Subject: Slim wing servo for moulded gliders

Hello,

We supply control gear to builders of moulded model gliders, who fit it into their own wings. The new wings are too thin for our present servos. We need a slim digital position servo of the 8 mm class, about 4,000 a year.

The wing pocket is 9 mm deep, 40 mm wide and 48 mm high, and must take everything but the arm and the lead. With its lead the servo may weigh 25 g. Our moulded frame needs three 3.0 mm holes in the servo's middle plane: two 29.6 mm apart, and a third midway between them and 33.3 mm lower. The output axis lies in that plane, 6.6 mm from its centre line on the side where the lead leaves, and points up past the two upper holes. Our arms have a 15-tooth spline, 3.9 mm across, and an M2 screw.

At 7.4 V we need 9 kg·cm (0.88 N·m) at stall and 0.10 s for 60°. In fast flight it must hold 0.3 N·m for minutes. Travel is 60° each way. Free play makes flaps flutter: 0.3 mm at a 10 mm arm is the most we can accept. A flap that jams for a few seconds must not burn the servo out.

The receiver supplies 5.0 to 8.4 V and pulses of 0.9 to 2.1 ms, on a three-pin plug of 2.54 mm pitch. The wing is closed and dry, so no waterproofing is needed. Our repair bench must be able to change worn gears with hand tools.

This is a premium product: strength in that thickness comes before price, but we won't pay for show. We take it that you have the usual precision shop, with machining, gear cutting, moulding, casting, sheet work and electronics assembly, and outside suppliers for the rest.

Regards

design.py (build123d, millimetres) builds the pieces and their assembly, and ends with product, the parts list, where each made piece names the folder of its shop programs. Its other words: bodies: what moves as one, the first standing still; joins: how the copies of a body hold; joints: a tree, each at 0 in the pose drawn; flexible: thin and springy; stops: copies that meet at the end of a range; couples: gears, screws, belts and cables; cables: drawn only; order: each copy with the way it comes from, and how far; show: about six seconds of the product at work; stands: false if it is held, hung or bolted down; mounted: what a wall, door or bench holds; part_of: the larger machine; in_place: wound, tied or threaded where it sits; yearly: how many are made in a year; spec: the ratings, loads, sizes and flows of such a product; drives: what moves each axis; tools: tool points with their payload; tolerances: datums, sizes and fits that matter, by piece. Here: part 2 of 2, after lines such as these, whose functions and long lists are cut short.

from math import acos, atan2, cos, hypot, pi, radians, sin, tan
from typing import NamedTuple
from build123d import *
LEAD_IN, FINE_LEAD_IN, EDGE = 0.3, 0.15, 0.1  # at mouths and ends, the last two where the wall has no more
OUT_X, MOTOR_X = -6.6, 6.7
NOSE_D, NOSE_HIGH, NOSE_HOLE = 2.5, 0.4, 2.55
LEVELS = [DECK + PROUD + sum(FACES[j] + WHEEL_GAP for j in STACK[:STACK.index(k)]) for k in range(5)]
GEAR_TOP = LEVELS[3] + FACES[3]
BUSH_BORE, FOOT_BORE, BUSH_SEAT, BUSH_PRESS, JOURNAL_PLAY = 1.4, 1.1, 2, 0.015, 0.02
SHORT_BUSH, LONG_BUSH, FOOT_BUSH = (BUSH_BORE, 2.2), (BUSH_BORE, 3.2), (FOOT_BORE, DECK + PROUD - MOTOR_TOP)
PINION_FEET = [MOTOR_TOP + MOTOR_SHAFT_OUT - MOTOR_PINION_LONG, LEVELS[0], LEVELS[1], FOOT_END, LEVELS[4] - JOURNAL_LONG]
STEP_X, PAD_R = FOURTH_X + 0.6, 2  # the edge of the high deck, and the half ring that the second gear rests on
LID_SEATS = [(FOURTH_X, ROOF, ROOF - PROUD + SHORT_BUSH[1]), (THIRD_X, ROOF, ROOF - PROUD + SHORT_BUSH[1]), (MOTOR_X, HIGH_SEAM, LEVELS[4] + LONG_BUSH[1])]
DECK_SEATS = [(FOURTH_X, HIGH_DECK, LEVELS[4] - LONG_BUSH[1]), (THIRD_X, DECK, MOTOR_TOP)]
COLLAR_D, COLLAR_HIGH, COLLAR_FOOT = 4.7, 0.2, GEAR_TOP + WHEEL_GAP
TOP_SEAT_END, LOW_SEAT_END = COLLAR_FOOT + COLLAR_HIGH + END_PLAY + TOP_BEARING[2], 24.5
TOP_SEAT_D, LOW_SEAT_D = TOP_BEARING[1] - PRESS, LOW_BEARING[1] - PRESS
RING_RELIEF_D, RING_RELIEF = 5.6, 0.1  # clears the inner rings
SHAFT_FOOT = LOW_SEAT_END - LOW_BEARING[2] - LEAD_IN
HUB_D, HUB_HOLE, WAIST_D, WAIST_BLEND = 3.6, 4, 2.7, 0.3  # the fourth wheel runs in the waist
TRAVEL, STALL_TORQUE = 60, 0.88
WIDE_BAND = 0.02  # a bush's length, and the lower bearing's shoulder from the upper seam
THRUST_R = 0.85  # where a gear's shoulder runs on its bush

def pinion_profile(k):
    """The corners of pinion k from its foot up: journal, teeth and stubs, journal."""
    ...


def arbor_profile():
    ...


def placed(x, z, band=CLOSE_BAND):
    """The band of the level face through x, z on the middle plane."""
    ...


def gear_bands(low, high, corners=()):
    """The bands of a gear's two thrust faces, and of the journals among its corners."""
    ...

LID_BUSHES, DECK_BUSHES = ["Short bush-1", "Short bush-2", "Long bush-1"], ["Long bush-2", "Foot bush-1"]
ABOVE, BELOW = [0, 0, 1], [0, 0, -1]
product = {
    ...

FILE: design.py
    "order": [
        # The train is built in the upturned top case, whose bushes hold each gear upright until the middle case closes over them
        {"put": ["Top case-1"]},
        {"put": ["Upper bearing outer ring-1", "Upper bearing inner ring-1"], "from": BELOW, "travel": 10},
        {"put": LID_BUSHES, "from": BELOW, "travel": 10},
        {"group": "last stage", "steps": [{"put": ["Fourth pinion-1"]}, {"put": ["Fourth gear-1"], "from": ABOVE, "travel": 6},
                                          {"put": ["Output shaft-1"], "from": [-1, 0, 0], "travel": 6}]},
        {"put": ["@last stage"], "from": BELOW, "travel": 14},
        {"group": "third", "steps": [{"put": ["Third pinion-1"]}, {"put": ["Third gear-1"], "from": BELOW, "travel": 5}]},
        *[{"put": [copy], "from": BELOW, "travel": 14} for copy in ("@third", "Second gear-1", "First gear-1")],
        {"group": "deck", "steps": [{"put": ["Middle case-1"]}, {"put": DECK_BUSHES, "from": ABOVE, "travel": 6},
                                    {"put": ["Lower bearing outer ring-1", "Lower bearing inner ring-1"], "from": BELOW, "travel": 10}]},
        {"put": ["@deck"], "from": BELOW, "travel": 8},
        {"group": "motor", "steps": [{"put": ["Motor-1", "Motor rotor-1"]}, {"put": ["Motor pinion-1"], "from": ABOVE, "travel": 4}]},
        {"put": ["@motor"], "from": BELOW, "travel": 14},
        # The potentiometer goes onto the finished shaft, whose slot is in view, and is bonded where the shaft centres it
        {"put": ["Potentiometer-1", "Potentiometer shaft-1"], "from": BELOW, "travel": 10},
        {"group": "board", "steps": [{"put": ["Control board-1"]}, {"put": ["Heat pad-1"], "from": [0, 1, 0], "travel": 4}]},
        # The wires have no step: all eight are soldered before the board goes in, with grommet and plug already on the lead
        {"put": ["@board"], "from": BELOW, "travel": 18},
        {"put": ["Grommet-1"], "from": BELOW, "travel": 8},
        {"put": ["Bottom case-1"], "from": BELOW, "travel": 20},
        {"put": [f"Case screw-{n}" for n in range(1, 5)], "from": ABOVE, "travel": 24},
        {"put": ["Plug-1"], "from": [-1, 0, 0], "travel": 10},
        {"put": ["Twist tie-1"], "in_place": "tied"},
    ],
    # Over these bands the bushes stay tight in their seats, the journals run free in the reamed bores, the gears keep their centres,
    # and each shaft keeps its end play when the case screws are tight
    "tolerances": {
        **{name: {"features": [*[{"at": [x, 0, (mouth + floor) / 2], "d": BUSH_SEAT, "size": "JS7", "position": 0.02} for x, mouth, floor in seats],
                               *[placed(x - BUSH_SEAT / 4, floor) for x, mouth, floor in seats], *shoulders]}
           for name, seats, shoulders in (
               ("Top case", LID_SEATS, [placed(OUT_X + (RING_RELIEF_D + TOP_SEAT_D) / 4, TOP_SEAT_END)]),
               ("Middle case", DECK_SEATS, [placed(OUT_X + (RING_RELIEF_D + LOW_SEAT_D) / 4, LOW_SEAT_END, WIDE_BAND),
                                            placed(MOTOR_X + (NOSE_HOLE / 2 + PAD_R) / 2, LEVELS[1])]))},
        **{name: {"features": [{"at": [0, 0, -long / 2], "d": BUSH_SEAT + BUSH_PRESS, "size": [-0.004, 0.004]}, placed(THRUST_R, -long, WIDE_BAND)]}
           for name, (bore, long) in (("Short bush", SHORT_BUSH), ("Long bush", LONG_BUSH), ("Foot bush", FOOT_BUSH))},
        "First gear": gear_bands(0, LEVELS[2] - LEVELS[0]),
        "Second gear": gear_bands(0, arbor_profile()[0][1], arbor_profile()),
        **{name: gear_bands(low - PINION_FEET[k], GEAR_TOP - PINION_FEET[k], pinion_profile(k))
           for name, k, low in (("Third pinion", 3, LEVELS[2]), ("Fourth pinion", 4, LEVELS[4]))},
        "Output shaft": {"features": [placed(d / 2 - EDGE, z - SHAFT_FOOT) for d, z in ((HUB_D, LOW_SEAT_END), (COLLAR_D, COLLAR_FOOT + COLLAR_HIGH))]},
    },
    "show": [{"move": {"output": angle}, "seconds": seconds} for angle, seconds in ((TRAVEL, 1.2), (-TRAVEL, 2), (TRAVEL / 2, 1.4), (0, 1))],
    "stands": False,
    "mounted": ["Top case-1", "Bottom case-1"],
    "part_of": "model aircraft wing",
    "spec": {"grams": 21, "volts": 7.4, "mates": [["Output shaft-1", "M2"]], "loads": [{"joint": "output", "newton_metres": STALL_TORQUE}]},
}
